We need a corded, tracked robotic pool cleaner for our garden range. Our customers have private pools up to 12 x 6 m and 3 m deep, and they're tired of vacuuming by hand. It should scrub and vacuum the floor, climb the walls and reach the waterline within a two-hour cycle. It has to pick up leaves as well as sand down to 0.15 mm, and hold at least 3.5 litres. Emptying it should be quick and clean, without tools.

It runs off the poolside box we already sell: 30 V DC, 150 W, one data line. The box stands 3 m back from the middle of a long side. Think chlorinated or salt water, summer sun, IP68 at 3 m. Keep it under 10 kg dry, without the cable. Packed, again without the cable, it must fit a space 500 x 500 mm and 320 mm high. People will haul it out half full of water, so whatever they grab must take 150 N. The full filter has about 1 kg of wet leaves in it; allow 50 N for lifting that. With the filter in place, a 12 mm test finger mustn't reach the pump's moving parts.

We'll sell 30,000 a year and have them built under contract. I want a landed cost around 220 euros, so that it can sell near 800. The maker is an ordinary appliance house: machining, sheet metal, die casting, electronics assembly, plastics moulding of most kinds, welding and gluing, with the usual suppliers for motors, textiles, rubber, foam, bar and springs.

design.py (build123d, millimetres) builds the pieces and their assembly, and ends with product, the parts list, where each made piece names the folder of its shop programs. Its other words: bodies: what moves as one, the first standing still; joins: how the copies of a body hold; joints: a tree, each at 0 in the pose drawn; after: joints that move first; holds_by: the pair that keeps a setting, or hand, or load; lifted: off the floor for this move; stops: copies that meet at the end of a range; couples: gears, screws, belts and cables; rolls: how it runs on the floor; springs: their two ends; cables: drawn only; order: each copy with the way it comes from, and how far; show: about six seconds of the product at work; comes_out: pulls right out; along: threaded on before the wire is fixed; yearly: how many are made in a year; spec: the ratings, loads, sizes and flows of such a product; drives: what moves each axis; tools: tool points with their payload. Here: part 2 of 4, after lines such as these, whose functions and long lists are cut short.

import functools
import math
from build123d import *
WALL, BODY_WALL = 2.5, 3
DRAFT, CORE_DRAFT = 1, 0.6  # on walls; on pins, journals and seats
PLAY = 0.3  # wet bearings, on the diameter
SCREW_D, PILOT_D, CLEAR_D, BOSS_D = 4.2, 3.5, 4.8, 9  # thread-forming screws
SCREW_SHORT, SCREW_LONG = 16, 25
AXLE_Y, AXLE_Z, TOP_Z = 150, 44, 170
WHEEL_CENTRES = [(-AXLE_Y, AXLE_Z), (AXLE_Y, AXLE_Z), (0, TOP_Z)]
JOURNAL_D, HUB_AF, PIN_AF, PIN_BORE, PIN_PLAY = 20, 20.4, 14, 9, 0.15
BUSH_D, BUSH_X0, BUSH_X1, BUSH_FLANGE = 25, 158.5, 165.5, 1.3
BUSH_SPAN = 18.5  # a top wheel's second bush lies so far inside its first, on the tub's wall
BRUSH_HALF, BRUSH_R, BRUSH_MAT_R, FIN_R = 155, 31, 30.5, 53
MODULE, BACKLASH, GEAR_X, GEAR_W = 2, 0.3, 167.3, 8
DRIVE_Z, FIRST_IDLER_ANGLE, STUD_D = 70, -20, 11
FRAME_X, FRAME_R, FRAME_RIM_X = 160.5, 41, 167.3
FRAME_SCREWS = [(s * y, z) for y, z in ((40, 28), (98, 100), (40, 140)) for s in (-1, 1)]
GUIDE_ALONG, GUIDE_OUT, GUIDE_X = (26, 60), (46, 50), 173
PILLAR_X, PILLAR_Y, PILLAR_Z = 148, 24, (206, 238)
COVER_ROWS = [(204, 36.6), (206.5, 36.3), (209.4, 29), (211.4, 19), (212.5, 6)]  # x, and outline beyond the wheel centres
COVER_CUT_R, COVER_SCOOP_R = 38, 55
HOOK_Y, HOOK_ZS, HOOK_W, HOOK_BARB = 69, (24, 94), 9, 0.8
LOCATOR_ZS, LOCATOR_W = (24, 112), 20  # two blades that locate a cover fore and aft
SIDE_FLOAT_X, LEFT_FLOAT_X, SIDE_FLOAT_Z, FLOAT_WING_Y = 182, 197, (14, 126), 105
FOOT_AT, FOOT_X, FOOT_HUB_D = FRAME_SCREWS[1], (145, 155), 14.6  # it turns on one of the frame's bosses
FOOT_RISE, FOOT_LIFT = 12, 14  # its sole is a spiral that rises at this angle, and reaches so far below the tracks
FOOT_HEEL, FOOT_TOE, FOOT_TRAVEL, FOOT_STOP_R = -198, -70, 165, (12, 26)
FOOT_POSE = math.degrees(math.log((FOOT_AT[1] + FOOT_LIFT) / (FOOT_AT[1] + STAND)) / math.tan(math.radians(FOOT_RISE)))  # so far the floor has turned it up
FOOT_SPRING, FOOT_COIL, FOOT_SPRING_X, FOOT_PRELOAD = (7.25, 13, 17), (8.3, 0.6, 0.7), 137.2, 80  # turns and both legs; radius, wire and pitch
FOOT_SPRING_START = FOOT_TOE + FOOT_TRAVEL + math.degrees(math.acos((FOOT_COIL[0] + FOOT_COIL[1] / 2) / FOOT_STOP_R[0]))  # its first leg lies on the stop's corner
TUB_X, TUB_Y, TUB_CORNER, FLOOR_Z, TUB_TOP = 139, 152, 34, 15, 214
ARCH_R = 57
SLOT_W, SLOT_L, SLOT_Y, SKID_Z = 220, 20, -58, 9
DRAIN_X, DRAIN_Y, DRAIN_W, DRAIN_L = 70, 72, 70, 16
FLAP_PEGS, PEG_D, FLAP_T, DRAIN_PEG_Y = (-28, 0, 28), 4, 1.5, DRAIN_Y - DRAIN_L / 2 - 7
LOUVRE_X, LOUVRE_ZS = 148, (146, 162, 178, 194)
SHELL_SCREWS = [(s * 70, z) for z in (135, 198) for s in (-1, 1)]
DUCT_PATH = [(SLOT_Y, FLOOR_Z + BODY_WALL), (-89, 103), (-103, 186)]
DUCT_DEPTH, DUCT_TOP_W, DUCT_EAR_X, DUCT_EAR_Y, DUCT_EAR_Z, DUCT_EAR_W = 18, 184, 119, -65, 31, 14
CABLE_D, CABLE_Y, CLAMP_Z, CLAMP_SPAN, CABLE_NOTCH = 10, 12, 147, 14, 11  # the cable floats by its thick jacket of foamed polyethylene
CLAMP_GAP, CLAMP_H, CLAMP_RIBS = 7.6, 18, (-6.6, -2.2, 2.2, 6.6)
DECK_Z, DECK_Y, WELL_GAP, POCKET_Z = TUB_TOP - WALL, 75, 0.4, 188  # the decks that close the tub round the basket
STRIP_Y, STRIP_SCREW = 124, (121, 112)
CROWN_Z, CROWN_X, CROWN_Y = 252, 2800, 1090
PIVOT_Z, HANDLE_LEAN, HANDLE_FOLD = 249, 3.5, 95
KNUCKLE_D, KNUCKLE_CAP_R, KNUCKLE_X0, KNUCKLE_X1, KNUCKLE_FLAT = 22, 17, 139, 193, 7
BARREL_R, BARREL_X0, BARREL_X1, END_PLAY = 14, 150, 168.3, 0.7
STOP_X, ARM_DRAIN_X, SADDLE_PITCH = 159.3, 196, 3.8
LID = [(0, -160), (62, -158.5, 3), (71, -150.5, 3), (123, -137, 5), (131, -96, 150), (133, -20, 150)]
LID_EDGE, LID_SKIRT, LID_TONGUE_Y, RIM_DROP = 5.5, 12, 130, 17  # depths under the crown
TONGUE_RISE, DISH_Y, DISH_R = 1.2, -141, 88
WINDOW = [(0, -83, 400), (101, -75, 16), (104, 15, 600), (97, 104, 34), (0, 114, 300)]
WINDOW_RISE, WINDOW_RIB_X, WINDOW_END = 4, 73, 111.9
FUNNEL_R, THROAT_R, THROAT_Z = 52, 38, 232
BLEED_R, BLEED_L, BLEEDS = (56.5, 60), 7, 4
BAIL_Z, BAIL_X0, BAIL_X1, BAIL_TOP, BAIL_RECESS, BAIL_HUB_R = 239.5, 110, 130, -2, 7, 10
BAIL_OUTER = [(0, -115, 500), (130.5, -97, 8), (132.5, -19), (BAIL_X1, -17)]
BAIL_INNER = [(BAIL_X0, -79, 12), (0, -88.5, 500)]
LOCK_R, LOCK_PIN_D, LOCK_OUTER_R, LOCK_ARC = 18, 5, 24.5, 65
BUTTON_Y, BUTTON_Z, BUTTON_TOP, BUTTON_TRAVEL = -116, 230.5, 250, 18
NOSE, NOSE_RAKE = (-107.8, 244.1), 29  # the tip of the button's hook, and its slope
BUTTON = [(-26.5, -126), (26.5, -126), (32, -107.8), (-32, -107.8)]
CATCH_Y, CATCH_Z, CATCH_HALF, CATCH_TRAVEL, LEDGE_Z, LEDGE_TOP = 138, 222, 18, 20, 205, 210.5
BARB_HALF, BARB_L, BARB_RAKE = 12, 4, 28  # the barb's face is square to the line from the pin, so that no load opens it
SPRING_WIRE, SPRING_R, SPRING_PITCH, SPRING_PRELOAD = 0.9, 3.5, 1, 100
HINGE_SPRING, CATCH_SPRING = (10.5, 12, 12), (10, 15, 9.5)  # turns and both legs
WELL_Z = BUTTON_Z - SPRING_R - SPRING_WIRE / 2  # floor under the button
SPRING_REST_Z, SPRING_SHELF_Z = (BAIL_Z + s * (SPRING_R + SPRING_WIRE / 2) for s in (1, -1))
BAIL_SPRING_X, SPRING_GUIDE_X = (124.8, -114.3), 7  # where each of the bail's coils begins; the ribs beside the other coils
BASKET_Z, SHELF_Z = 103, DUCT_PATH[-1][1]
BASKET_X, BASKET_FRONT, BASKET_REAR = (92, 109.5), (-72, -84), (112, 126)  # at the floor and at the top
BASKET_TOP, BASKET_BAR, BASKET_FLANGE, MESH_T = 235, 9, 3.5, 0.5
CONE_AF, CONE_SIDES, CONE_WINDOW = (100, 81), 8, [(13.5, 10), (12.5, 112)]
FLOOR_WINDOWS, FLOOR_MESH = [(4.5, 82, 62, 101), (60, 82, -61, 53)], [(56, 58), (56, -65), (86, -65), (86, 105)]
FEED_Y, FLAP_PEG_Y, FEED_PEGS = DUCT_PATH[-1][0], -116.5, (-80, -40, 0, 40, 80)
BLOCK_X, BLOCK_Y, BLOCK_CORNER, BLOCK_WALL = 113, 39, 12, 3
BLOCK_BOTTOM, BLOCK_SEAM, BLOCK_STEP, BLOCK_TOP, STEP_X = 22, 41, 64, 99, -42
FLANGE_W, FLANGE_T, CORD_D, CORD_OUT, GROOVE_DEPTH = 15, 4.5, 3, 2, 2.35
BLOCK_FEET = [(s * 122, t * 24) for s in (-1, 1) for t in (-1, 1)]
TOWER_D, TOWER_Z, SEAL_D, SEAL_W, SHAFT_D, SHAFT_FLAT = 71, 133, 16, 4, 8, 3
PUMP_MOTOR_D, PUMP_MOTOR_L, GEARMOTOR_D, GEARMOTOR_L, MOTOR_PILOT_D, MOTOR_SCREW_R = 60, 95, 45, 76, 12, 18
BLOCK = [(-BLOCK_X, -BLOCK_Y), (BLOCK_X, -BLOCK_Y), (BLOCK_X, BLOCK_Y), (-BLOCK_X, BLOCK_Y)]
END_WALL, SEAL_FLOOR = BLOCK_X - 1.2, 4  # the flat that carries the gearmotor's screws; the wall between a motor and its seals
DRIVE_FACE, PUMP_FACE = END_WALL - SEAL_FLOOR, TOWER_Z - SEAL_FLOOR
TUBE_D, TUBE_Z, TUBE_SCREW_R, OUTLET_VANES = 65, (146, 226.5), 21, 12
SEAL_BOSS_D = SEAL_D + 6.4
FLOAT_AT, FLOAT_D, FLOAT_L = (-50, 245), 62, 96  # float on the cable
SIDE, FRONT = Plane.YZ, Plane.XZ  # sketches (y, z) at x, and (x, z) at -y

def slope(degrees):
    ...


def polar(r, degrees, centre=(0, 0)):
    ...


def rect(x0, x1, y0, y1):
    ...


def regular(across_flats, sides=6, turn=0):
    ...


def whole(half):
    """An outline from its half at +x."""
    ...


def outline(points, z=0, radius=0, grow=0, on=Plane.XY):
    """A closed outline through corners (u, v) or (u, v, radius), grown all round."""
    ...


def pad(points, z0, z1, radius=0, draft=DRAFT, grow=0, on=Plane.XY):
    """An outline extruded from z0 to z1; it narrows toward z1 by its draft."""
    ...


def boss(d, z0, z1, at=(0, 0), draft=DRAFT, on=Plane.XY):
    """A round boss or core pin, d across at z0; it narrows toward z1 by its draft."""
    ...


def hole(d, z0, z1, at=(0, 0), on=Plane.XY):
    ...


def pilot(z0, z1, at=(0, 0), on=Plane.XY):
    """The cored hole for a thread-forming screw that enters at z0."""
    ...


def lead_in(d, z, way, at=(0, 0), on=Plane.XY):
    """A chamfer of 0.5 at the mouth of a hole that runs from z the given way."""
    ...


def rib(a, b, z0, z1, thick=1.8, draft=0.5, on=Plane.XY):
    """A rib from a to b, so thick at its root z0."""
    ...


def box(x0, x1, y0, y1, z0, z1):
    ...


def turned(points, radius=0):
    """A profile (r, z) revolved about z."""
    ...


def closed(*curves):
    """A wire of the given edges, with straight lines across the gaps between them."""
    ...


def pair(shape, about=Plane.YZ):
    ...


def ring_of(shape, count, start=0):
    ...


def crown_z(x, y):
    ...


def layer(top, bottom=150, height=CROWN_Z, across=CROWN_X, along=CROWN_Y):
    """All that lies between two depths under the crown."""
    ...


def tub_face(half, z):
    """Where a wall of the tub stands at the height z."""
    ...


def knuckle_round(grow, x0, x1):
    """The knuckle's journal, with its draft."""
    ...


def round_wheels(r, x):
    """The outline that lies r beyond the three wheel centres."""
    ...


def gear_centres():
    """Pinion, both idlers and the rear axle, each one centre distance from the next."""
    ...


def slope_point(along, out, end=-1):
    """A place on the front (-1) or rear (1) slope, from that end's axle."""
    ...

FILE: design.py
@functools.cache
def side_frame():
    """What both side frames have."""
    inner, outer = FRAME_X, FRAME_X + WALL
    low, high = PILLAR_Z
    pillar = [(-PILLAR_Y, low - 15), (PILLAR_Y, low - 15), (PILLAR_Y, high, 3), (BARREL_R, high + 2), (BARREL_R - 1, PIVOT_Z), (1 - BARREL_R, PIVOT_Z), (-BARREL_R, high + 2), (-PILLAR_Y, high, 3)]
    with BuildPart() as frame:
        # plate with a rim that guides the track
        loft([Face(round_wheels(FRAME_R, inner)), Face(round_wheels(FRAME_R - 0.15, FRAME_RIM_X))])
        loft([Face(round_wheels(FRAME_R - WALL, outer)), Face(round_wheels(FRAME_R - WALL + 0.1, FRAME_RIM_X))], mode=Mode.SUBTRACT)
        # track guides
        for end in (-1, 1):
            corners = lambda near: [slope_point(a, o, end) for a, o in ((GUIDE_ALONG[0], near), (GUIDE_ALONG[1], near), (GUIDE_ALONG[1], GUIDE_OUT[1]), (GUIDE_ALONG[0], GUIDE_OUT[1]))]
            add([pad(corners(FRAME_R - 2), inner, outer, 1.5, 0, on=SIDE), pad(corners(GUIDE_OUT[0]), inner, GUIDE_X, 1.5, on=SIDE)])
        # pillar and barrel for the handle, with the sectors that its stop ribs turn in
        add(pad(pillar, inner, outer, draft=0, on=SIDE))
        cheek = [(9, high - 7), (16, high), (PILLAR_Y, high, 3), (PILLAR_Y, low), (PILLAR_Y - 2.2, low), (PILLAR_Y - 2.2, high - 2.2), (17, high - 2.2), (10, high - 9.2)]
        add(pad(whole(cheek), inner, PILLAR_X, draft=CORE_DRAFT, on=SIDE))
        add([boss(2 * BARREL_R, inner, x, (0, PIVOT_Z), CORE_DRAFT, SIDE) for x in (BARREL_X0, BARREL_X1)])
        add([barrel_bore(), lead_in(KNUCKLE_D + PLAY, BARREL_X0, 1, (0, PIVOT_Z), SIDE)], mode=Mode.SUBTRACT)
        # boss for the lock pin
        add(boss(10.5, inner, TUB_X - 3, (0, BAIL_Z - LOCK_R), on=SIDE))
        add([boss(d, TUB_X + 7, x, (0, BAIL_Z - LOCK_R), draft, SIDE) for d, x, draft in ((LOCK_PIN_D - 0.1, TUB_X - 4, 0), (LOCK_PIN_D + 0.7, outer + 1, -CORE_DRAFT))], mode=Mode.SUBTRACT)
        # stiffening ribs
        ribs = [((-137, 38), (137, 38))] + [((s * y0, z0), (s * y1, z1)) for s in (-1, 1) for y0, z0, y1, z1 in ((139, 50, 9, 160), (22, 3, 22, 149))]
        add([rib(a, b, outer - 0.5, FRAME_RIM_X - 0.8, on=SIDE) for a, b in ribs])
        # bush seats
        add([boss(BUSH_D + 5.5, inner, x, at, on=SIDE) for at in WHEEL_CENTRES for x in (BUSH_X0, BUSH_X1)])
        add([cut for at in WHEEL_CENTRES for cut in (bush_seat(at), hole(BUSH_D + 6, BUSH_X1, FRAME_RIM_X, at, SIDE))], mode=Mode.SUBTRACT)
        # cups that locate it on the tub's bosses, screw holes, and windows for the cover's hooks and locators
        add([boss(BOSS_D + 4, inner, inner - 2.5, at, on=SIDE) - boss(BOSS_D + 0.2, inner, inner - 3, at, -8, SIDE) for at in FRAME_SCREWS])
        add([hole(CLEAR_D, inner - 1, outer + 1, at, SIDE) for at in FRAME_SCREWS], mode=Mode.SUBTRACT)
        add([box(inner - 1, outer + 1, s * (HOOK_Y - 2.2), s * (HOOK_Y + 1), z - HOOK_W / 2 - 0.3, z + HOOK_W / 2 + 0.3) for s in (-1, 1) for z in HOOK_ZS], mode=Mode.SUBTRACT)
        add([box(inner - 1, outer + 1, -HOOK_W / 2 - 0.1, HOOK_W / 2 + 0.1, z - 1.3, z + 1.3) for z in LOCATOR_ZS], mode=Mode.SUBTRACT)
        add(stop_sectors(), mode=Mode.SUBTRACT)
    return frame.part


def skirt(end):
    """Closes the underside between a frame and the tub, from the front roller to y = end"""
    return pad(rect(ARCH_R - AXLE_Y + 2, end, FLOOR_Z, FLOOR_Z + WALL), FRAME_X, tub_face(TUB_X, FLOOR_Z) + 0.4, draft=0.5, on=SIDE)


def barrel_bore(grow=0):
    return knuckle_round(PLAY / 2 + grow, BARREL_X0 - 1, BARREL_X1 + 1).translate((0, 0, PIVOT_Z))


def bush_seat(at, grow=0):
    return boss(BUSH_D + 2 * grow, BUSH_X1, BUSH_X0 - 1, at, CORE_DRAFT, SIDE)


def stop_sectors():
    """The two notches in a barrel: the knuckle's ribs turn in them from upright to folded."""
    folded, reach, half = -90 - HANDLE_FOLD, BARREL_R + 1, 1.5
    corners = [polar(half / math.sin(math.radians(HANDLE_FOLD / 2)), 90 - HANDLE_FOLD / 2), polar(half, folded - 90, polar(reach, folded)), polar(reach + 1.5, folded + 25), polar(reach + 1.5, -115), (half, -reach)]
    return [pad([(s * y, PIVOT_Z + s * h) for y, h in corners], BARREL_X0 - 1, STOP_X + 0.7, draft=CORE_DRAFT, grow=0.05, on=SIDE) for s in (1, -1)]


def make_right_side_frame():
    pinion, *idlers, _ = gear_centres()
    outer = FRAME_X + WALL
    with BuildPart() as frame:
        add([side_frame(), skirt(0)])  # the turning foot swings behind the skirt
        # seat for the pinion's bush and studs for the idler gears
        add([boss(BUSH_D + 5.5, FRAME_X, x, pinion, on=SIDE) for x in (BUSH_X0, BUSH_X1)])
        add([boss(STUD_D + 8, outer, GEAR_X - 0.2, at, on=SIDE) - boss(STUD_D + 4, outer, GEAR_X, at, -DRAFT, SIDE) for at in idlers])
        add([boss(STUD_D + 0.1, outer, GEAR_X + GEAR_W + 0.3, at, CORE_DRAFT, SIDE) for at in idlers])
        # ribs on both faces carry the studs when the drive stalls
        add([rib((y + s * 4, 38), (y + s * 4, 91), root, tip, on=SIDE) for y, _ in idlers for s in (-1, 1) for root, tip in ((outer - 0.5, FRAME_RIM_X - 0.8), (FRAME_X + 0.5, BRUSH_HALF + 1))])
        add([bush_seat(pinion), *[pilot(GEAR_X + GEAR_W + 1, FRAME_X - 1, at, SIDE) for at in idlers]], mode=Mode.SUBTRACT)
    return frame.part


def make_left_side_frame():
    with BuildPart() as frame:
        add(mirror(side_frame() + skirt(AXLE_Y - ARCH_R - 2), Plane.YZ, mode=Mode.PRIVATE))
    return frame.part


@functools.cache
def cover_body(inset):
    """A domed triangle with a conical scoop round each wheel."""
    (x0, r0), (x1, r1), *_ = COVER_ROWS
    wall = Solid.make_loft([round_wheels(r0 - inset + 0.4, x0 - 3.3), round_wheels(r1 - inset - 1, x1 + 8.3)], ruled=True)
    dome = Solid.make_loft([round_wheels(r, x - inset) for x, r in [(x1 - 1.6, r1 + 3), *COVER_ROWS[1:]]]) + Solid.extrude(Face(round_wheels(r1 + 3, x1 - 1.6 - inset)), (-10, 0, 0))
    scoops = [turned([(0, 190), (COVER_CUT_R + inset - 0.4, 190), (COVER_CUT_R + inset, x1 - 0.6 - inset), (COVER_SCOOP_R + 3, COVER_ROWS[-1][0] + 0.8 - inset), (0, 215)]).moved(Location(SIDE) * Pos(*at)) for at in WHEEL_CENTRES]
    return (wall & dome) - scoops


def cover_details():
    """Two beads along the slopes, and the lens-shaped hollow along the bottom."""
    beads = [pad([(*slope_point(a, o, end), r) for a, o, r in ((62, 28, 2), (62, 22, 2), (101, 19.5, 200), (140, 22, 2), (140, 28, 2), (101, 26, 200))], 209, 212.2, draft=15, on=SIDE) for end in (-1, 1)]
    lens = Solid.revolve(Face(Plane((COVER_ROWS[-1][0] + 17.4, 0, 34), (1, 0, 0), (0, 1, 0)) * Wire.make_circle(19)).rotate(Axis((3700, 0, 0), (0, 0, 1)), -2), 4, Axis((3700, 0, 0), (0, 0, 1)))
    return beads, lens


def locator(z, grow=0):
    return pad(rect(-LOCATOR_W / 2, LOCATOR_W / 2, z - 1.4, z + 1.4), 212, FRAME_X + WALL, draft=0.5, grow=grow, on=SIDE)


def side_float(back):
    """A float in a cover. The two trim the robot level and leave it 2.5 N heavy in water, little enough to climb a wall."""
    (low, high), (first, second), y = SIDE_FLOAT_Z, HOOK_ZS, HOOK_Y - 3
    wing = [(y, first + 11, 1), (FLOAT_WING_Y, first + 11), (FLOAT_WING_Y, second - 11), (y, second - 11, 1)]  # between the hooks
    with BuildPart() as foam:
        add(pad(whole([(y, low), *wing, (y, high)]), back, COVER_ROWS[-1][0], 8, 2, on=SIDE))
        add(cover_body(BODY_WALL) + box(back - 1, COVER_ROWS[0][0] - BODY_WALL, -FLOAT_WING_Y - 1, FLOAT_WING_Y + 1, 0, TOP_Z), mode=Mode.INTERSECT)
        add([locator(z, 0.8) for z in LOCATOR_ZS], mode=Mode.SUBTRACT)
    return foam.part


def make_side_float():  # at +x, where it offsets the gearmotor
    return side_float(SIDE_FLOAT_X)


def make_left_side_float():
    return side_float(LEFT_FLOAT_X)


def make_side_cover():
    beads, lens = cover_details()
    with BuildPart() as cover:
        add(cover_body(0) & box(COVER_ROWS[0][0], 220, -200, 200, 0, 220))
        add(beads)
        add(lens, mode=Mode.SUBTRACT)
        add(cover_body(BODY_WALL), mode=Mode.SUBTRACT)
        # four hooks with shoulders
        for s in (-1, 1):
            for z in HOOK_ZS:
                blade = pad(rect(s * (HOOK_Y - 1.2), s * (HOOK_Y + 1.65), z - 8, z + 8), 212, FRAME_X + WALL, draft=0.5, on=SIDE) & (cover_body(1.2) + box(150, 203, -150, 150, 5, 150))
                tongue = [(FRAME_X + WALL + 1, HOOK_Y - 0.7), (FRAME_X - 4, HOOK_Y - 0.6), (FRAME_X - 4, HOOK_Y + 0.3), (FRAME_X - 1, HOOK_Y + 1 + HOOK_BARB), (FRAME_X - 0.1, HOOK_Y + 1 + HOOK_BARB), (FRAME_X - 0.1, HOOK_Y + 0.8), (FRAME_X + WALL + 1, HOOK_Y + 0.8)]
                add([blade, pad([(x, s * y) for x, y in tongue], z - HOOK_W / 2, z + HOOK_W / 2, draft=0)])
        # two locators stand edgewise to the float's lift on a wall, so that the hooks only hold the cover on
        tip = [(FRAME_X + WALL + 1, HOOK_W / 2), (FRAME_X - 0.5, HOOK_W / 2), (FRAME_X - 2.5, HOOK_W / 2 - 1)]
        for z in LOCATOR_ZS:
            add([locator(z) & (cover_body(1.2) + box(150, 203, -150, 150, 5, 150)), pad([*tip, *[(x, -y) for x, y in tip[::-1]]], z - 0.9, z + 0.9, draft=0)])
    return cover.part


def foot_sector(x, inset):
    """The turning foot's outline, so far inside its sole and its flanks."""
    sole = lambda a: (FOOT_AT[1] + FOOT_LIFT) / math.cos(math.radians(FOOT_RISE)) * math.exp(math.radians(a + 90 - FOOT_RISE) * slope(FOOT_RISE)) - inset
    first, last = (a + s * math.degrees(math.asin(inset / sole(a))) for a, s in ((FOOT_HEEL, 1), (FOOT_TOE, -1)))
    spiral = Edge.make_spline([(*polar(sole(a), a), x) for a in (first + (last - first) * k / 12 for k in range(13))])
    return closed(spiral, Edge.make_line(spiral @ 1, (*polar(inset / math.sin(math.radians(FOOT_TOE - FOOT_HEEL) / 2), (FOOT_HEEL + FOOT_TOE) / 2), x)))


def foot_bore(grow=0):
    return boss(BOSS_D + 0.4 + 2 * grow, FRAME_X, TUB_X - 5, draft=-DRAFT)


def make_turning_foot():
    """Going ahead it trails on its heel, under 0.5 N of its spring, and folds away from obstacles.
    In reverse the floor rolls it down, as far as its stop: it lifts this side, and the other track swings the robot round it at about 25 degrees a second"""
    inner, outer = FOOT_X
    r, wire, pitch = FOOT_COIL
    leg, coils = FOOT_SPRING_START + 360 * FOOT_SPRING[0] - FOOT_POSE, FOOT_SPRING_X + FOOT_SPRING[0] * pitch
    with BuildPart() as foot:
        loft([Face(foot_sector(outer, 0)), Face(foot_sector(inner, 0.15))])
        loft([Face(foot_sector(outer - BODY_WALL, 3.6)), Face(foot_sector(inner, 3.45))], mode=Mode.SUBTRACT)
        # hub, which carries the spring's coils against three ribs, and a peg for its leg
        add([boss(FOOT_HUB_D + 0.4, outer, x, draft=CORE_DRAFT) for x in (tub_face(TUB_X, FOOT_AT[1]) + 0.5, FRAME_X - 2.9)])
        add(ring_of(rib((FOOT_HUB_D / 2 - 1, 0), (r + 1.2, 0), outer, coils + wire), 3, 90))
        add(boss(PEG_D, coils - 1.5, outer - 1, polar(12, leg + 90, polar(r + (wire + PEG_D) / 2, leg)), -CORE_DRAFT))
        add(foot_bore(), mode=Mode.SUBTRACT)
    return foot.part


# ---- Chassis
def arch(inset):
    """What the tub leaves free round the front roller."""
    r = ARCH_R + inset
    bow = Edge.make_three_point_arc(*[(-200, *polar(r, a, WHEEL_CENTRES[0])) for a in (2, 45, 88)])
    corners = [bow @ 1, (-200, -220, (bow @ 1).Z + 2), (-200, -220, -10), (-200, (bow @ 0).Y + 1.8, -10), bow @ 0]
    return Solid.extrude(Face(Wire([bow, *[Edge.make_line(a, b) for a, b in zip(corners, corners[1:])]])), (400, 0, 0))


@functools.cache
def tub_body(inset):
    over = 10 if inset else 0
    return pad(rect(-TUB_X, TUB_X, -TUB_Y, TUB_Y), TUB_TOP + over, FLOOR_Z + inset, TUB_CORNER, grow=over * slope(DRAFT) - inset) - pair(arch(inset), FRONT)


def deck_seat(grow=0):
    """The rebate in the tub's rim."""
    return pad(rect(-TUB_X, TUB_X, -TUB_Y, TUB_Y), TUB_TOP + 1, DECK_Z - WALL - grow, TUB_CORNER, grow=grow - BODY_WALL / 2)


def make_chassis_tub():
    floor = FLOOR_Z + BODY_WALL
    slot = rect(-SLOT_W / 2, SLOT_W / 2, SLOT_Y - SLOT_L / 2, SLOT_Y + SLOT_L / 2)
    with BuildPart() as tub:
        add(tub_body(0))
        # louvres, the inner ends of each four tied by a slanted bar
        ends = [-85 + z - LOUVRE_ZS[0] for z in LOUVRE_ZS]
        slats = [rib((-89.5, z), (end + 1, z), TUB_X - 2.5, LOUVRE_X, 2.4, DRAFT, SIDE) for z, end in zip(LOUVRE_ZS, ends)]
        slats.append(rib((ends[0] - 4, LOUVRE_ZS[0] - 4), (ends[-1] + 12, LOUVRE_ZS[-1] + 11), TUB_X - 2.5, LOUVRE_X + 0.5, 2.4, DRAFT, SIDE))
        add([q for s in slats for p in pair(s, FRONT) for q in pair(p)])
        # bosses for the side frames
        add([q for at in FRAME_SCREWS for q in pair(boss(BOSS_D, FRAME_X, TUB_X - 5, at, -DRAFT, SIDE))])
        # seats for the top wheels' second bushes, and the hollow wedge that stops the turning foot both ways
        seat = boss(BUSH_D + 5.2, BUSH_X1, TUB_X - 3 + BUSH_SPAN, WHEEL_CENTRES[2], -DRAFT, SIDE) - (bush_seat(WHEEL_CENTRES[2]) & box(BUSH_X0 - 1, BUSH_X1, -20, 20, TOP_Z - 20, TOP_Z + 20))
        add(pair(seat.translate((-BUSH_SPAN, 0, 0))))
        wedge = [polar(r, a, FOOT_AT) for a, way in ((FOOT_TOE + FOOT_TRAVEL, 1), (FOOT_HEEL, -1)) for r in FOOT_STOP_R[::way]]
        add(pad(wedge, FOOT_X[1], TUB_X - 5, 0, -0.5, -0.05, SIDE) - pad(wedge, FOOT_X[1], TUB_X - 2.5, 0, 0.5, -2, SIDE))
        add([tub_body(BODY_WALL), deck_seat()], mode=Mode.SUBTRACT)
        # underside: lip round the suction slot, scraper, ring round the sprue with its two ribs, pegs for the flaps
        add([pad(slot, FLOOR_Z + 1, SKID_Z + 1, 3, grow=2.2), rib((-125, 88), (125, 88), FLOOR_Z + 1, SKID_Z + 1), boss(48, FLOOR_Z + 1, FLOOR_Z - 3) - boss(44, FLOOR_Z, FLOOR_Z - 4, draft=-DRAFT), boss(4, FLOOR_Z + 1, SKID_Z - 1)])
        add(pair(rib((23, 0), (65, 0), FLOOR_Z + 1, FLOOR_Z - 3)))
        add([boss(PEG_D, FLOOR_Z + 1, FLOOR_Z - 4, (s * DRAIN_X + x, DRAIN_PEG_Y), 0.5) for s in (-1, 1) for x in FLAP_PEGS])
        add(pad(slot, floor + 1, SKID_Z, 3, -0.5), mode=Mode.SUBTRACT)
        add([pad(rect(s * DRAIN_X + x0, s * DRAIN_X + x1, DRAIN_Y - DRAIN_L / 2, DRAIN_Y + DRAIN_L / 2), FLOOR_Z - 1, floor + 1, 3) for s in (-1, 1) for x0, x1 in ((-DRAIN_W / 2, -2), (2, DRAIN_W / 2))], mode=Mode.SUBTRACT)
        # inside: bosses for the motor block and the duct, rests for the basket
        feet = [(at, BLOCK_SEAM - FLANGE_T) for at in BLOCK_FEET] + [((s * DUCT_EAR_X, DUCT_EAR_Y), DUCT_EAR_Z) for s in (-1, 1)]
        add([boss(BOSS_D, z, floor - 1, at, -DRAFT) for at, z in feet])
        add([pilot(z + 1, floor - 1, at) for at, z in feet], mode=Mode.SUBTRACT)
        add([rib((s * 70, 93), (s * 70, 116), 50, BASKET_Z, 2.6) - arch(WALL / 2).mirror(FRONT) for s in (-1, 1)])
        # holes in the walls: screws, drive shaft, cable
        add([q for at in FRAME_SCREWS for q in pair(pilot(FRAME_X + 1, TUB_X - 8, at, SIDE))], mode=Mode.SUBTRACT)
        add([q for at in SHELL_SCREWS for q in pair(hole(CLEAR_D, TUB_Y + 1, TUB_Y - 7, at, FRONT), FRONT)], mode=Mode.SUBTRACT)
        add(hole(PIN_AF + 4, TUB_X - 8, TUB_X + 1, (0, DRIVE_Z), SIDE), mode=Mode.SUBTRACT)
        add([hole(CLEAR_D, 8 - TUB_X, -TUB_X - 1, (CABLE_Y + s * CLAMP_SPAN, CLAMP_Z), SIDE) for s in (-1, 1)], mode=Mode.SUBTRACT)
        add(pad(rect(CABLE_Y - CABLE_NOTCH / 2, CABLE_Y + CABLE_NOTCH / 2, TUB_TOP - 19, TUB_TOP + 9), 6 - TUB_X, -TUB_X - 1, CABLE_NOTCH / 2 - 0.5, 0, on=SIDE), mode=Mode.SUBTRACT)
    return tub.part

def catch_pocket(end, inset):
    """The cup in a deck that a lid catch hangs in."""
    return pad(rect(-CATCH_HALF - 3.5, CATCH_HALF + 3.5, end * 100, end * (CATCH_Y + 8.5)), DECK_Z + inset, POCKET_Z + inset, grow=-inset)


def deck(end):
    """Closes the front (-1) or rear (1) end of the tub round the basket, so that the pump draws through the slot alone."""
    screws = [(s * STRIP_SCREW[0], end * STRIP_SCREW[1]) for s in (-1, 1)]
    with BuildPart() as plate:
        add(pad(rect(-TUB_X, TUB_X, -TUB_Y, TUB_Y), DECK_Z, DECK_Z - WALL, TUB_CORNER, grow=-BODY_WALL / 2 - 0.25) & box(-TUB_X, TUB_X, end * DECK_Y, end * TUB_Y, POCKET_Z, TUB_TOP))
        add([catch_pocket(end, 0), *[boss(BOSS_D, DECK_Z - 1, DECK_Z - SCREW_SHORT, at) for at in screws]])
        add([catch_pocket(end, 2.2), basket_body(-WELL_GAP)], mode=Mode.SUBTRACT)
        # its arms are cut back, so that the duct and the motor block pass
        add(pad(whole([(132, end * (DECK_Y - 5)), (104, end * (STRIP_Y - 2))]), DECK_Z - 5, TUB_TOP, draft=0), mode=Mode.SUBTRACT)
        add([pilot(DECK_Z + 1, DECK_Z - SCREW_SHORT + 1.6, at) for at in screws], mode=Mode.SUBTRACT)
    return plate.part


def make_front_deck():
    return deck(-1)


def make_rear_deck():
    return deck(1)


def make_well_strip():  # closes the tub beside the basket, and comes off to let the motor block out
    inner, outer = basket_wall(BASKET_X, TUB_TOP) + WELL_GAP, TUB_X - BODY_WALL / 2 - 0.3
    with BuildPart() as strip:
        add(pad(rect(inner, outer, -STRIP_Y, STRIP_Y), TUB_TOP, DECK_Z, 2))
        add(rib((inner + 4, -100), (inner + 4, 100), DECK_Z + 1, DECK_Z - 8))
        add([hole(CLEAR_D, DECK_Z, TUB_TOP, (STRIP_SCREW[0], s * STRIP_SCREW[1])) for s in (-1, 1)], mode=Mode.SUBTRACT)
        # notch for the cable
        add(pad(rect(outer - 7.7, outer + 9, -CABLE_Y - CABLE_NOTCH / 2, -CABLE_Y + CABLE_NOTCH / 2), DECK_Z - 1, TUB_TOP + 1, CABLE_NOTCH / 2 - 0.5, 0), mode=Mode.SUBTRACT)
    return strip.part


def duct_band(front, rear):
    """What lies between two walls of the duct, given from its middle line."""
    (y0, z0), (y1, z1), (y2, z2) = DUCT_PATH
    wall = lambda off, way: Edge.make_three_point_arc(*[(-140, y + off * k, z) for y, z, k in ((y0, z0, 1.12), (y1, z1, 1), (y2, z2, 1))][::way])
    return Solid.extrude(Face(closed(wall(front, 1), wall(rear, -1))), (280, 0, 0))


def duct_front_view(grow, draft):
    (_, low), _, (_, high) = DUCT_PATH
    return pad(whole([(SLOT_W / 2, low - 5), (SLOT_W / 2, 60, 100), (DUCT_TOP_W / 2, 150, 100), (DUCT_TOP_W / 2, high + 5)]), 40, 125, draft=draft, grow=grow, on=FRONT)


def make_inlet_duct():
    half, front = DUCT_DEPTH / 2, -DUCT_EAR_Y + DUCT_EAR_W / 2
    (_, low), _, (_, high) = DUCT_PATH
    with BuildPart() as duct:
        add(duct_band(-half, half + 2) & duct_front_view(2, -0.5))
        add(pad([(-125, low - 0.5), (-40, low + 0.4), (-40, high - 0.8), (-125, high + 0.1)], -130, 130, draft=0, on=SIDE), mode=Mode.INTERSECT)  # draft on its ends
        add(duct_band(-half - 1, half) & duct_front_view(-0.4, -0.5), mode=Mode.SUBTRACT)
        # slotted ears
        ear = pad(rect(SLOT_W / 2 + 1.2, DUCT_EAR_X + 7, DUCT_EAR_Z, DUCT_EAR_Z + WALL), front, front - DUCT_EAR_W, draft=0.55, grow=0.06, on=FRONT)
        add(pair(ear - rib((DUCT_EAR_X, DUCT_EAR_Z - 1), (DUCT_EAR_X, DUCT_EAR_Z + 4), CLEAR_D / 2 - DUCT_EAR_Y, front - 15, CLEAR_D, -DRAFT, FRONT)))
    return duct.part


def make_duct_cover():
    half = DUCT_DEPTH / 2
    with BuildPart() as cover:
        add(duct_band(-half - 2, -half) & duct_front_view(2, -0.5))
        # two lips locate it between the duct's cheeks
        add((duct_band(-half - 1, 2 - half) & duct_front_view(-0.5, -0.5)) - duct_front_view(-2.1, -0.5))
    return cover.part


def make_drain_flap():
    with BuildPart() as flap:
        with BuildSketch():
            with Locations((0, 11.5)):
                RectangleRounded(DRAIN_W + 8, DRAIN_L + 18, 4)
            with Locations([(x, 0) for x in FLAP_PEGS]):
                Circle(PEG_D / 2 - 0.2, mode=Mode.SUBTRACT)
        extrude(amount=FLAP_T)
    return flap.part


def make_cable_clamp():  # a saddle whose four ribs bite into the cable's jacket, against the tub's wall
    half = CABLE_D / 2
    with BuildPart() as clamp:
        add([boss(BOSS_D, 0, CLAMP_H, (s * CLAMP_SPAN, 0)) for s in (-1, 1)])
        add([rib((-CLAMP_SPAN, y), (CLAMP_SPAN, y), 0, CLAMP_H - 2, 2.2) for y in CLAMP_RIBS[1:3]] + [rib((-half - 1.5, y), (half + 1.5, y), 0, CLAMP_H - 5, 2.2) for y in CLAMP_RIBS[::3]])
        add([rib((s * (half + 1), CLAMP_RIBS[0] - 1.2), (s * (half + 1), CLAMP_RIBS[-1] + 1.2), 0, CLAMP_H - 4, 2.2) for s in (-1, 1)])
        add(pad([(-half, -1), (half, -1), (half, CLAMP_GAP, 2), (-half, CLAMP_GAP, 2)], -9, 9, draft=0, on=FRONT), mode=Mode.SUBTRACT)
        add([pilot(-1, CLAMP_H + 1, (s * CLAMP_SPAN, 0)) for s in (-1, 1)], mode=Mode.SUBTRACT)
    return clamp.part


def make_cable_float():
    with BuildPart() as foam:
        with BuildSketch(FRONT):
            Ellipse(FLOAT_D / 2, FLOAT_L / 2 + 2)
            with Locations((CABLE_D / 2 + FLOAT_D / 2, 0)):
                Rectangle(FLOAT_D, FLOAT_L, mode=Mode.INTERSECT)
        revolve(axis=Axis.Z)
    return foam.part


# ---- Filter cartridge
def lid_outline():
    return whole([*LID, *[(x, -y, *r) for x, y, *r in reversed(LID)]])


def bail_recess(grow):
    """Where the folded bail lies in the lid, in plan."""
    inner = whole([(BAIL_X0 - 0.5, BAIL_HUB_R + 0.3), (BAIL_X0 - 0.5, -78.5, 11.5), (0, -88, 500)])
    outer = whole([(0, -115.5, 500), (145, -95.5), (145, BAIL_HUB_R + 0.3)])
    half = len(inner) // 2
    return pad([*inner[half + 1:], *outer[len(outer) // 2 + 1:], *outer[:len(outer) // 2 + 1], *inner[:half + 1]], 200, 270, draft=-DRAFT, grow=grow - 0.6)


def button_well(grow):
    return pad([(-29, -129), (29, -129), (34.5, -110), (-34.5, -110)], 260, WELL_Z - grow, 4, grow=grow + 0.3)


@functools.cache
def lid_body(inset):
    """The lid with a raised tongue at either end, the recess for the bail and the well for the button."""
    tongues = [] if inset else pair(pad(whole([(59, -170), (76, -100)]), 210, 250, draft=8, grow=3) & layer(-TONGUE_RISE, 5), FRONT)
    if tongues:  # a shallow dish in front of the button
        tongues[0] -= boss(2 * DISH_R, 225, 255, (0, DISH_Y + DISH_R + 5), -30) & layer(-5, -0.2)
    body = pad(lid_outline(), 205, 260, grow=0.5 - inset) & (layer(inset) + tongues)
    return body - (bail_recess(inset) & layer(-30, BAIL_RECESS + inset)) - button_well(inset)


def under_lid(lift=0):
    """All below the lid's edge, which is shallow where it lies over the shells."""
    return [layer(LID_SKIRT - lift), *[layer(LID_EDGE - lift) & box(-150, 150, s * LID_TONGUE_Y - s * lift, s * 200, 150, 260) for s in (-1, 1)]]


def basket_rim(grow=0):
    return rect(-BASKET_X[1] - grow, BASKET_X[1] + grow, -BASKET_REAR[1] - grow, BASKET_REAR[1] + grow)


def lock_way(grow=0):
    """Room under the lid's top for the end of the bail's lock arc."""
    return box(BAIL_X1 - 3.8 - grow, BAIL_X1 + 0.4 + grow, 0, BAIL_HUB_R + 3.5, 225, SPRING_REST_Z + grow)


def make_lid_frame():
    with BuildPart() as lid:
        add(lid_body(0))
        add(lid_body(WALL), mode=Mode.SUBTRACT)
        add([below - button_well(WALL + 0.5) for below in under_lid()], mode=Mode.SUBTRACT)
        add(pad(rect(-35, 35, -113, -107), 230, 250, 1, -DRAFT) & layer(-5, BAIL_RECESS - 0.05), mode=Mode.SUBTRACT)  # the well opens into the bail's recess
        # rib that seals on the basket
        wall = pad(basket_rim(), 250, 210, 8, 0.5, 0.1) - pad(basket_rim(), 251, 209, 8, -0.5, -WALL - 0.3)
        add(wall & layer(0, RIM_DROP - 0.1) & lid_body(WALL - 1))
        # rebate and opening for the window
        add(pad(whole(WINDOW), 220, 260, draft=0, grow=2) & layer(1, 4.6))
        add([pad(whole(WINDOW), 220, 260, draft=0, grow=0.15) & layer(-5, 2), pad(whole(WINDOW), 228, 260, draft=0, grow=-4)], mode=Mode.SUBTRACT)
        # a raised pad behind each of the bail's legs
        add(pair(pad(rect(BAIL_X0, BAIL_X1, BAIL_HUB_R + 0.6, BAIL_HUB_R + 10), 243, 252, 1, 3) & layer(BAIL_TOP, 1)))
        # pockets for the bail's hubs, each with an ear, a pin hole and a shelf for the spring
        add(pair(box(BAIL_X0 - 0.3, BAIL_X1 + 0.4, -LOCK_OUTER_R - 2, BAIL_HUB_R + 0.3, 225, 243) + lock_way()), mode=Mode.SUBTRACT)
        shelf = [(-LOCK_OUTER_R - 2, 239), (-LOCK_OUTER_R - 1.9, SPRING_SHELF_Z), (-BAIL_HUB_R - 0.3, SPRING_SHELF_Z), (-BAIL_HUB_R - 0.3, SPRING_SHELF_Z - WALL), (-LOCK_OUTER_R - 4.1, SPRING_SHELF_Z - WALL), (-LOCK_OUTER_R - 4.2, 239)]
        add(pair(pad(shelf, BAIL_X0 - 2, BAIL_X1 - 3.8, draft=0, on=SIDE) & layer(BAIL_RECESS + 0.5)))
        ear = pad([(-17, BAIL_Z - 5.5, 3), (BAIL_HUB_R + 2, BAIL_Z - 5.5), (BAIL_HUB_R + 2, BAIL_Z + 5.8), (-17, BAIL_Z + 5.8, 7)], BAIL_X1, BAIL_X1 + 4, draft=0, on=SIDE)
        add(pair(ear & rib((BAIL_X1 + 1.75, -20), (BAIL_X1 + 1.75, 20), BAIL_Z - 6, 250, 2.8, CORE_DRAFT)))
        add(pair(hole(3.95, BAIL_X0 - 5, BAIL_X1 + 5, (0, BAIL_Z), SIDE)), mode=Mode.SUBTRACT)
        # the button's pin lies in two cradles, under the well's side walls
        add(pair(rib((25, BUTTON_Y - 3.6), (25, BUTTON_Y + 3.6), WELL_Z - 1, BUTTON_Z + 0.5, 2.4)))
        add(pair(rib((SPRING_GUIDE_X, BUTTON_Y - 2.5), (SPRING_GUIDE_X, BUTTON_Y + 2.5), WELL_Z - 1, BUTTON_Z - 1.7, 1.5)))  # these keep its spring in the middle
        slot = lambda x0, x1, z: [hole(3 + PLAY, x0, x1, (BUTTON_Y, BUTTON_Z), SIDE), box(x0, x1, BUTTON_Y - 1.5 - PLAY / 2, BUTTON_Y + 1.5 + PLAY / 2, BUTTON_Z, z)]
        add([p for cut in slot(22, 28, 234) + slot(31, 38, WELL_Z - 4) for p in pair(cut)], mode=Mode.SUBTRACT)
        # lugs for the catches and a rest for each spring
        lug = pad([(-CATCH_Y - 4.5, CATCH_Z - 4.5, 4), (4.5 - CATCH_Y, CATCH_Z - 4.5, 4), (6 - CATCH_Y, 233.6), (-CATCH_Y - 6, 230.8)], CATCH_HALF + 0.3, CATCH_HALF + 2.8, draft=0, on=SIDE)
        lug = (lug & rib((CATCH_HALF + 1.55, -150), (CATCH_HALF + 1.55, -125), 235, 210, 2.45, CORE_DRAFT)) - hole(2.95, 0, 30, (-CATCH_Y, CATCH_Z), SIDE)
        rest = box(-9, 9, SPRING_R + SPRING_WIRE / 2 - CATCH_Y, SPRING_R + 2.3 - CATCH_Y, CATCH_Z + 6.5, 234.2)
        add([q for p in [*pair(lug), rest] for q in pair(p, FRONT)])
    return lid.part


def funnel(inset):
    """The outlet's funnel in the window, and all that is inside it."""
    return turned([(0, THROAT_Z - 10), (THROAT_R + inset * 0.9 - 0.3, THROAT_Z - 10), (THROAT_R + inset * 0.9, THROAT_Z + 10 - inset * 0.4, 4), (FUNNEL_R + 8 + inset * 1.4, CROWN_Z + WINDOW_RISE + 7), (0, CROWN_Z + WINDOW_RISE + 7)])


def window_body(inset):
    dome = pad(whole(WINDOW), 230, 265, grow=0.1 - inset) & layer(inset - WINDOW_RISE)
    return (dome if inset else dome.fillet(2.2, dome.faces().sort_by(Axis.Z)[-1].edges())) - funnel(inset)


def make_window():
    with BuildPart() as window:
        add(window_body(0) & (layer(-10, 2) + hole(2 * FUNNEL_R + 10, THROAT_Z, 260)))
        # two ridges, and a bead round the funnel
        ridge = pad([(WINDOW_RIB_X, -76, 0.5), (WINDOW_RIB_X + 4.5, 12, 900), (WINDOW_RIB_X, 102, 0.5), (WINDOW_RIB_X - 3, 12, 900)], 235, 262, draft=0)
        add(pair(ridge & layer(-WINDOW_RISE - 1.6, 1 - WINDOW_RISE)))
        add((hole(2 * FUNNEL_R + 6, 245, 260) - hole(2 * FUNNEL_R + 1.6, 245, 260)) & layer(-WINDOW_RISE - 0.8, 1 - WINDOW_RISE))
        add(window_body(WALL), mode=Mode.SUBTRACT)
        # slots at the crown let the air out from under the lid
        add(ring_of(pad(rect(*BLEED_R, -BLEED_L / 2, BLEED_L / 2), 245, 260, 1, 0), BLEEDS, 45), mode=Mode.SUBTRACT)
        add(pad(rect(-30, 30, WINDOW_END, 120), 237, 260, draft=-DRAFT), mode=Mode.SUBTRACT)  # a flat at the rear edge leaves room for the gate's scar
    return window.part


def bail_plan(grow, draft):
    outer, inner = whole([*BAIL_OUTER, (BAIL_X1, 0)]), whole([(BAIL_X0, 0), *BAIL_INNER])
    a, b = len(outer) // 2 + 1, len(inner) // 2 + 1
    return pad([*outer[a:], *outer[:a], *inner], 225, 256, draft=draft, grow=grow + 0.1)


def hub_room(grow=0):
    """The room between the two cheeks of a hub."""
    return pad(rect(BAIL_X0 + 2.4, BAIL_X1 - 3.2, -30, 30), 252, 200, draft=-CORE_DRAFT, grow=grow)


def make_bail():
    pivot = (0, BAIL_Z)
    stud = LOCK_PIN_D / 2 + 2 * PLAY
    with BuildPart() as bail:
        # a U of channel section with a raised grip
        add(bail_plan(0, 0.5) & layer(BAIL_TOP, BAIL_RECESS - 0.1))
        fillet([e for e in max(bail.faces(), key=lambda f: (f.area > 5000, f.center().Z)).edges() if (e @ 0.5).Y < -18], 1.2)
        add(bail_plan(-1.4, 0) & box(-73, 73, -120, -80, 225, 256) & layer(BAIL_TOP - 0.7, 0))
        ribs = [rib((x, -120), (x, -80), 252, 225, 1.7, CORE_DRAFT) for x in range(-90, 91, 20)] + [rib((-140, y), (140, y), 252, 225, 1.7, CORE_DRAFT) for y in (-68, -48, -28)]
        add((bail_plan(-2.2, CORE_DRAFT) & layer(BAIL_TOP + WALL)) - ribs, mode=Mode.SUBTRACT)
        # lip for the button's hook
        y, z = NOSE
        add(pad([(y - 1.9, z - 2.5), (y - 1.7, z - 0.15 + 1.7 * slope(NOSE_RAKE)), (y + 0.8, z - 0.15 - 0.8 * slope(NOSE_RAKE)), (y + 0.9, z - 2.5)], -22, 22, draft=0, on=SIDE))
        # hubs: two cheeks, a rib for the spring, and the arc that holds the lock pin
        sides = [pad(rect(BAIL_X0 + 0.15, 140, -30, 30), BAIL_Z, z, draft=CORE_DRAFT) for z in (210, 255)]
        hub = (hole(2 * BAIL_HUB_R, BAIL_X0, BAIL_X1, pivot, SIDE) & layer(BAIL_TOP + 0.3) & (sides[0] + sides[1])) - (hub_room() - box(0, 140, -40, 0, BAIL_Z + 7, 260))
        rest = box(BAIL_X0 + 1, BAIL_X1 - 1, -8.8, -7, SPRING_REST_Z, BAIL_Z + 8) + box(BAIL_X0 + 1, BAIL_X1 - 1, -8.8, -1, BAIL_Z + 6, BAIL_Z + 8)
        sector = pad([(0, BAIL_Z + 6), (-40, BAIL_Z + 6), polar(40, 235, pivot), polar(40, 290, pivot), polar(40, LOCK_ARC - 90, pivot)], BAIL_X1 - 4, BAIL_X1, draft=0, on=SIDE)
        root = pad(rect(BAIL_X1 - 4, BAIL_X1 + 1, -LOCK_OUTER_R - 0.2, 0), 255, 230, draft=CORE_DRAFT) & bail_plan(-0.5, 0.5) & layer(BAIL_TOP + 1, BAIL_RECESS - 0.2)
        fan = (sector & hole(2 * LOCK_OUTER_R, 0, 140, pivot, SIDE)) + root - hub_room()
        channel = (hole(2 * (LOCK_R + stud), 0, 140, pivot, SIDE) - hole(2 * (LOCK_R - stud), 0, 140, pivot, SIDE)) & box(0, 140, 0, 40, 200, BAIL_Z)
        add(pair(hub) + pair(rest) + pair(fan - channel - hole(2 * stud, 0, 140, (0, BAIL_Z - LOCK_R), SIDE)))
        add([hole(4 + PLAY, -140, 140, pivot, SIDE), *pair(hub_room() & box(0, 140, -5, 5, 220, BAIL_Z + 6))], mode=Mode.SUBTRACT)
    return bail.part


def button_body(inset):
    """The button's cap; its rear face slopes, so that the bail pushes it aside."""
    side = [(-126, 222), (-107.8, 222), (-107.8, crown_z(0, 108) + 3.6), (-110.8, BUTTON_TOP, 1.5), (-125.4, BUTTON_TOP - 2.5, 2.5)]
    cap = pad(BUTTON, 222, 255, 3, grow=0.3 - inset) & pad(side, -40, 40, draft=0, grow=-inset, on=SIDE)
    ends = [e for e in cap.edges() if all(abs(v.X) > 20 and v.Z > BUTTON_TOP - 7 for v in (e @ 0, e @ 0.5, e @ 1))]
    return cap if inset else cap.fillet(1.2, ends)


def under_button(lift=0):
    """All below the button's lower edge: its nose hooks over the bail, its heel on the floor of the well."""
    y, z = NOSE
    edge = [(-135, BUTTON_Z + SPRING_R + SPRING_WIRE / 2), (-123.4, BUTTON_Z + SPRING_R + SPRING_WIRE / 2), (-122.6, WELL_Z + 2.2), (BUTTON_Y, WELL_Z), (-112.6, WELL_Z), (y - 4.5, z + 4.5 * slope(NOSE_RAKE)), NOSE, (-80, z), (-80, 200), (-135, 200)]
    return pad(edge, -60, 60, draft=0, grow=lift, on=SIDE)


def make_button():
    with BuildPart() as button:
        add(button_body(0))
        add([button_body(2), under_button()], mode=Mode.SUBTRACT)
        add(hole(2.95, -40, 40, (BUTTON_Y, BUTTON_Z), SIDE), mode=Mode.SUBTRACT)
    return button.part


def barb_window(drop=0):
    """The window in a catch's blade through which the core forms the barb's face."""
    back = SPRING_R + SPRING_WIRE / 2
    tip = (back + 2.4 + BARB_L, LEDGE_Z - CATCH_Z + BARB_L * slope(BARB_RAKE))
    return pad([tip, (back - 1, tip[1] + 1), (back - 1, tip[1] - (tip[0] - back + 1) * slope(BARB_RAKE) - drop)], -BARB_HALF, BARB_HALF, draft=0, on=SIDE)


def make_lid_catch():  # about its pin, the basket toward +y
    back, hook = SPRING_R + SPRING_WIRE / 2, LEDGE_Z - CATCH_Z
    tip = back + 2.4 + BARB_L
    with BuildPart() as catch:
        # blade with a barbed hook, its lead-in and a finger tab
        add(pad([(back, 4.4), (back + 1, 4.4), (back + 2.4, 2), (back + 2.4, hook), (tip, hook), (tip, hook - 1), (back + 1.2, hook - 7), (-3, hook - 13), (-4.4, hook - 11.2), (back, hook - 4.4)], -CATCH_HALF, CATCH_HALF, draft=0, on=SIDE))
        add(pad([(tip - BARB_L, hook), (tip, hook), (tip, hook + BARB_L * slope(BARB_RAKE))], -BARB_HALF, BARB_HALF, draft=0, on=SIDE))
        add(barb_window(), mode=Mode.SUBTRACT)
        # cheeks, whose tails meet the lid
        cheeks = pad([(back + 1, 4.4), (-11, 4, 1), (-11, 1, 1), (-4, -4.5, 3), (back + 1, -9)], -CATCH_HALF, CATCH_HALF, draft=0, on=SIDE)
        add(cheeks - pad(rect(WALL - CATCH_HALF, CATCH_HALF - WALL, -20, 20), -back - 2, 12, draft=-CORE_DRAFT, on=FRONT))
        add(pair(rib((SPRING_GUIDE_X, -3), (SPRING_GUIDE_X, 3), -back - 0.5, -1.7, 1.5, on=FRONT)))  # these keep the spring in the middle
        add(pad(rect(-CATCH_HALF, CATCH_HALF, -50, 20), -back - 7, 12, draft=0.6, grow=0.05, on=FRONT), mode=Mode.INTERSECT)
        add(hole(3 + PLAY, -30, 30, on=SIDE), mode=Mode.SUBTRACT)
    return catch.part


def torsion_spring(turns, first, second, r=SPRING_R, wire=SPRING_WIRE, pitch=SPRING_PITCH):
    """Coils about z, with a straight leg at each end; the first comes in along y."""
    coil = Edge.make_helix(pitch, pitch * turns, r)
    ends = [Face(Plane(coil @ k, z_dir=coil % k) * Wire.make_circle(wire / 2)) for k in (0, 1)]
    with BuildPart() as spring:
        sweep(ends[0], coil, is_frenet=True)
        add([Solid.extrude(ends[0], (0, -first, 0)), Solid.extrude(ends[1], polar(second, 360 * turns + 90))])
    return spring.part


def make_catch_spring():
    return torsion_spring(*CATCH_SPRING)


def make_hinge_spring():  # for the bail and the button
    return torsion_spring(*HINGE_SPRING)


def make_foot_spring():  # keeps the turning foot on the floor or the wall
    return torsion_spring(*FOOT_SPRING, *FOOT_COIL)


def basket_wall(sizes, z):
    """Where a wall of the basket stands at the height z."""
    return sizes[0] + (sizes[1] - sizes[0]) * (z - BASKET_Z) / (BASKET_TOP - BASKET_Z)


@functools.cache
def basket_body(inset):
    top, rear = BASKET_TOP + 10, BASKET_REAR[1]
    side = [(BASKET_FRONT[0], BASKET_Z, 4), (BASKET_REAR[0], BASKET_Z, 4), (basket_wall(BASKET_REAR, top), top), (-rear - 0.3, top), (1 - rear, SHELF_Z, 4), (basket_wall(BASKET_FRONT, SHELF_Z), SHELF_Z, 1)]
    front = whole([(basket_wall(BASKET_X, 90), 90), (basket_wall(BASKET_X, top + 9), top + 9)])
    return pad(side, -130, 130, draft=0, grow=-inset, on=SIDE) & pad(front, -140, 140, draft=0, grow=-inset, on=FRONT)


def basket_walls():
    """Each wall as a plane on its outside, x along it and z outward, with its windows and the mesh behind them."""
    def wall(normal, sizes, sign):
        lean = (sizes[1] - sizes[0]) * sign / (BASKET_TOP - BASKET_Z)
        out = Vector(*normal, -lean).normalized()
        return Plane(Vector(*normal, 0) * sizes[0] * sign + Vector(0, 0, BASKET_Z), Vector(-normal[1], normal[0], 0), out)
    bar, low, mid, high = BASKET_BAR / 2, 9, 58, 106
    tier = lambda u0, u1, s0, s1, v0, v1: [(u0 + s0 * v0, v0), (u1 + s1 * v0, v0), (u1 + s1 * v1, v1), (u0 + s0 * v1, v1)]
    tiers = [(low, mid - bar), (mid + bar, high)]
    side = [tier(10 + bar, 103, 0, 0.1, *v) for v in tiers] + [tier(-63, 10 - bar, -0.09, 0, *tiers[0]), [(-68.5, mid + bar), (10 - bar, mid + bar), (10 - bar, high), (-40, high, 40), (-70, 80)]]
    *upper, (_, head) = tier(bar, 83, 0, 0.13, mid + bar, high - 8)
    upper += [(CATCH_HALF + 4, head), (CATCH_HALF + 4, head - 13), (bar, head - 13)]  # solid where the deck's pocket meets it
    rear = [[(s * u, v) for u, v in window] for window in (tier(bar, 83, 0, 0.13, *tiers[0]), upper) for s in (1, -1)]
    front = [tier(*u, low, 73) for u in ((bar, 83, 0, 0.13), (-83, -bar, -0.13, 0))]
    return {"side": (wall((1, 0), BASKET_X, 1), side, tier(-67, 107, -0.09, 0.1, low - 4, high + 4)),
            "rear": (wall((0, 1), BASKET_REAR, 1), rear, tier(-87, 87, -0.13, 0.13, low - 4, high - 4)),
            "front": (wall((0, -1), BASKET_FRONT, -1), front, tier(-87, 87, -0.13, 0.13, low - 4, 77))}


def catch_recesses(grow=0):
    return pair(pad(rect(-CATCH_HALF - 0.5, CATCH_HALF + 0.5, 124.7, 160), LEDGE_TOP - grow, 240, draft=-CORE_DRAFT, grow=grow), FRONT)


def make_basket_frame():
    walls = basket_walls()
    with BuildPart() as basket:
        add(basket_body(0))
        # rim, and a lipped ledge at each end for the lid's catches
        add(pad(basket_rim(), 200, 245, 5, 0, BASKET_FLANGE - 1) & layer(RIM_DROP - 1, RIM_DROP + WALL))
        edge, lip = CATCH_Y - SPRING_R - SPRING_WIRE / 2 - 2.4, LEDGE_Z + 0.45
        under = lip + (BARB_L + 0.4) * slope(BARB_RAKE)
        ledge = pad([(121.5, under), (edge - BARB_L - 0.4, under), (edge, lip), (edge, LEDGE_TOP - 2), (edge - 1.5, LEDGE_TOP), (121.5, LEDGE_TOP)], -CATCH_HALF, CATCH_HALF, draft=0, on=SIDE)
        add(pair(ledge + pad(rect(-CATCH_HALF, CATCH_HALF, 121.5, 125), under, 225, draft=-DRAFT), FRONT))
        add([basket_body(WALL), layer(-30, RIM_DROP), *catch_recesses()], mode=Mode.SUBTRACT)
        add(pair(hole(2 * BAIL_HUB_R + 0.6, BAIL_X0 - 0.4, BAIL_X0 + 5, (0, BAIL_Z), SIDE)), mode=Mode.SUBTRACT)  # round seats for the bail's hubs
        # windows in two tiers
        cuts = {name: [pad(w, 1, -WALL - 0.5, 3, 9, 0.5, plane) for w in windows] for name, (plane, windows, _) in walls.items()}
        add([*cuts["rear"], *cuts["front"], *[p for c in cuts["side"] for p in pair(c)]], mode=Mode.SUBTRACT)
        # floor: windows and the hole for the cone
        add([p for w in FLOOR_WINDOWS for p in pair(pad(rect(*w), BASKET_Z - 1, BASKET_Z + 4, 3, 0))] + [pad(regular(CONE_AF[0] + PLAY, CONE_SIDES, 0), BASKET_Z - 1, BASKET_Z + 4, draft=0)], mode=Mode.SUBTRACT)
        # feed opening, and pegs for its flap
        add(pad(rect(-DUCT_TOP_W / 2 + 1, DUCT_TOP_W / 2 - 1, FEED_Y - DUCT_DEPTH / 2 + 1, FEED_Y + DUCT_DEPTH / 2 - 1), SHELF_Z - 1, SHELF_Z + 4, 3, 0), mode=Mode.SUBTRACT)
        add([boss(PEG_D, SHELF_Z + 1, SHELF_Z + 7, (x, FLAP_PEG_Y), 0.5) for x in FEED_PEGS])
    return basket.part


def mesh(points, radius=3):
    with BuildPart() as cloth:
        extrude(Face(outline(points, radius=radius)), amount=MESH_T, dir=(0, 0, 1))
    return cloth.part


def make_side_mesh():
    return mesh(basket_walls()["side"][2])


def make_rear_mesh():
    return mesh(basket_walls()["rear"][2])


def make_front_mesh():
    return mesh(basket_walls()["front"][2])


def make_floor_mesh():
    return mesh(whole(FLOOR_MESH))


def cone_face():
    """One flat of the cone, as a plane on its outside."""
    low, high = BASKET_Z + WALL, THROAT_Z
    out = Vector(high - low, 0, (CONE_AF[0] - CONE_AF[1]) / 2).normalized()
    return Plane((CONE_AF[0] / 2, 0, low), (0, 1, 0), out)


def cone_body(inset, over=0):
    low, high = BASKET_Z + WALL, THROAT_Z
    lean = (CONE_AF[0] - CONE_AF[1]) / 2 / (high - low)
    return pad(regular(CONE_AF[0], CONE_SIDES, 22.5), low - over, high + over, draft=math.degrees(math.atan(lean)), grow=over * lean - inset).rotate(Axis.Z, 22.5)


def cone_shut_off():
    """Where the mould's halves meet in a window: from the inside at its sill to the outside at its head."""
    face, (_, sill), (_, head) = cone_face(), *CONE_WINDOW
    low, high = face.from_local_coords((0, sill, -WALL)), face.from_local_coords((0, head, 0))
    up = (high - low).normalized()
    return Plane(low - up * sill, face.x_dir, face.x_dir.cross(up))


def make_basket_cone():
    low = BASKET_Z + WALL
    with BuildPart() as cone:
        add(cone_body(0))
        # foot, and a spigot that locates it in the basket's floor
        add([boss(CONE_AF[0] + 11, low, low + 2), pad(regular(CONE_AF[0], CONE_SIDES, 0), low, low - 2)])
        # hollow up to the ring that the window's throat rests on; the ring closes on the flow guide and keeps it down
        add([cone_body(WALL, 3) & box(-60, 60, -60, 60, 90, THROAT_Z - WALL), hole(TUBE_D + 2, THROAT_Z - 4, THROAT_Z + 1)], mode=Mode.SUBTRACT)
        # windows, which open to both sides
        add([p for depth in (3.2, -3.2) for p in ring_of(pad(whole(CONE_WINDOW), 0, depth, 2, -30, 0.2, cone_shut_off()), CONE_SIDES, 180 / CONE_SIDES)], mode=Mode.SUBTRACT)
    return cone.part


def make_cone_mesh():
    return mesh(whole([(19, 6), (15.5, 116)]))


def make_check_flap():
    with BuildPart() as flap:
        with BuildSketch():
            with Locations((0, 10.5)):
                RectangleRounded(DUCT_TOP_W + 6, 30, 3)
            with Locations([(x, 0) for x in FEED_PEGS]):
                Circle(PEG_D / 2 - 0.2, mode=Mode.SUBTRACT)
        extrude(amount=FLAP_T)
    return flap.part


# ---- Motor block and pump
def block_flange(z0, z1):
    return pad(BLOCK, z0, z1, BLOCK_CORNER - 7, grow=FLANGE_W)


@functools.cache
def housing_body(inset):
    under = 5 if inset else 0
    body = pad(BLOCK, BLOCK_SEAM - under, BLOCK_TOP - inset, BLOCK_CORNER, grow=under * slope(DRAFT) - inset)
    step = pad([(STEP_X, BLOCK_STEP, 3), (STEP_X + 1, 110), (-130, 110), (-130, BLOCK_STEP)], -50, 50, draft=0, grow=inset, on=FRONT)
    return body - step + boss(TOWER_D - 2 * inset, BLOCK_TOP - 10, TOWER_Z - inset * 4 / 3)


def seal_boss(face, on=Plane.XY, at=(0, 0)):
    """The boss for two lip seals over a motor's face, and the holes in it."""
    end = face + SEAL_FLOOR + 2 * SEAL_W + 0.5
    screws = [(at[0] + s * MOTOR_SCREW_R * (on is SIDE), at[1] + s * MOTOR_SCREW_R * (on is not SIDE)) for s in (-1, 1)]
    holes = [hole(SEAL_D - 0.1, face + SEAL_FLOOR, end + 1, at, on), lead_in(SEAL_D - 0.1, end, -1, at, on), hole(MOTOR_PILOT_D + 0.2, face - 2, end, at, on)]
    holes += [hole(4.4, face - 2, end, p, on) for p in screws]
    return boss(SEAL_BOSS_D, face + 1, end, at, on=on), holes


def motor_seat(grow=0):
    """The thickened end wall that the gearmotor is screwed to."""
    return pad(rect(DRIVE_FACE - 0.05, END_WALL - 0.2, -24, 24), BLOCK_TOP - 1, BLOCK_SEAM + 3.5, draft=0.55, grow=grow)
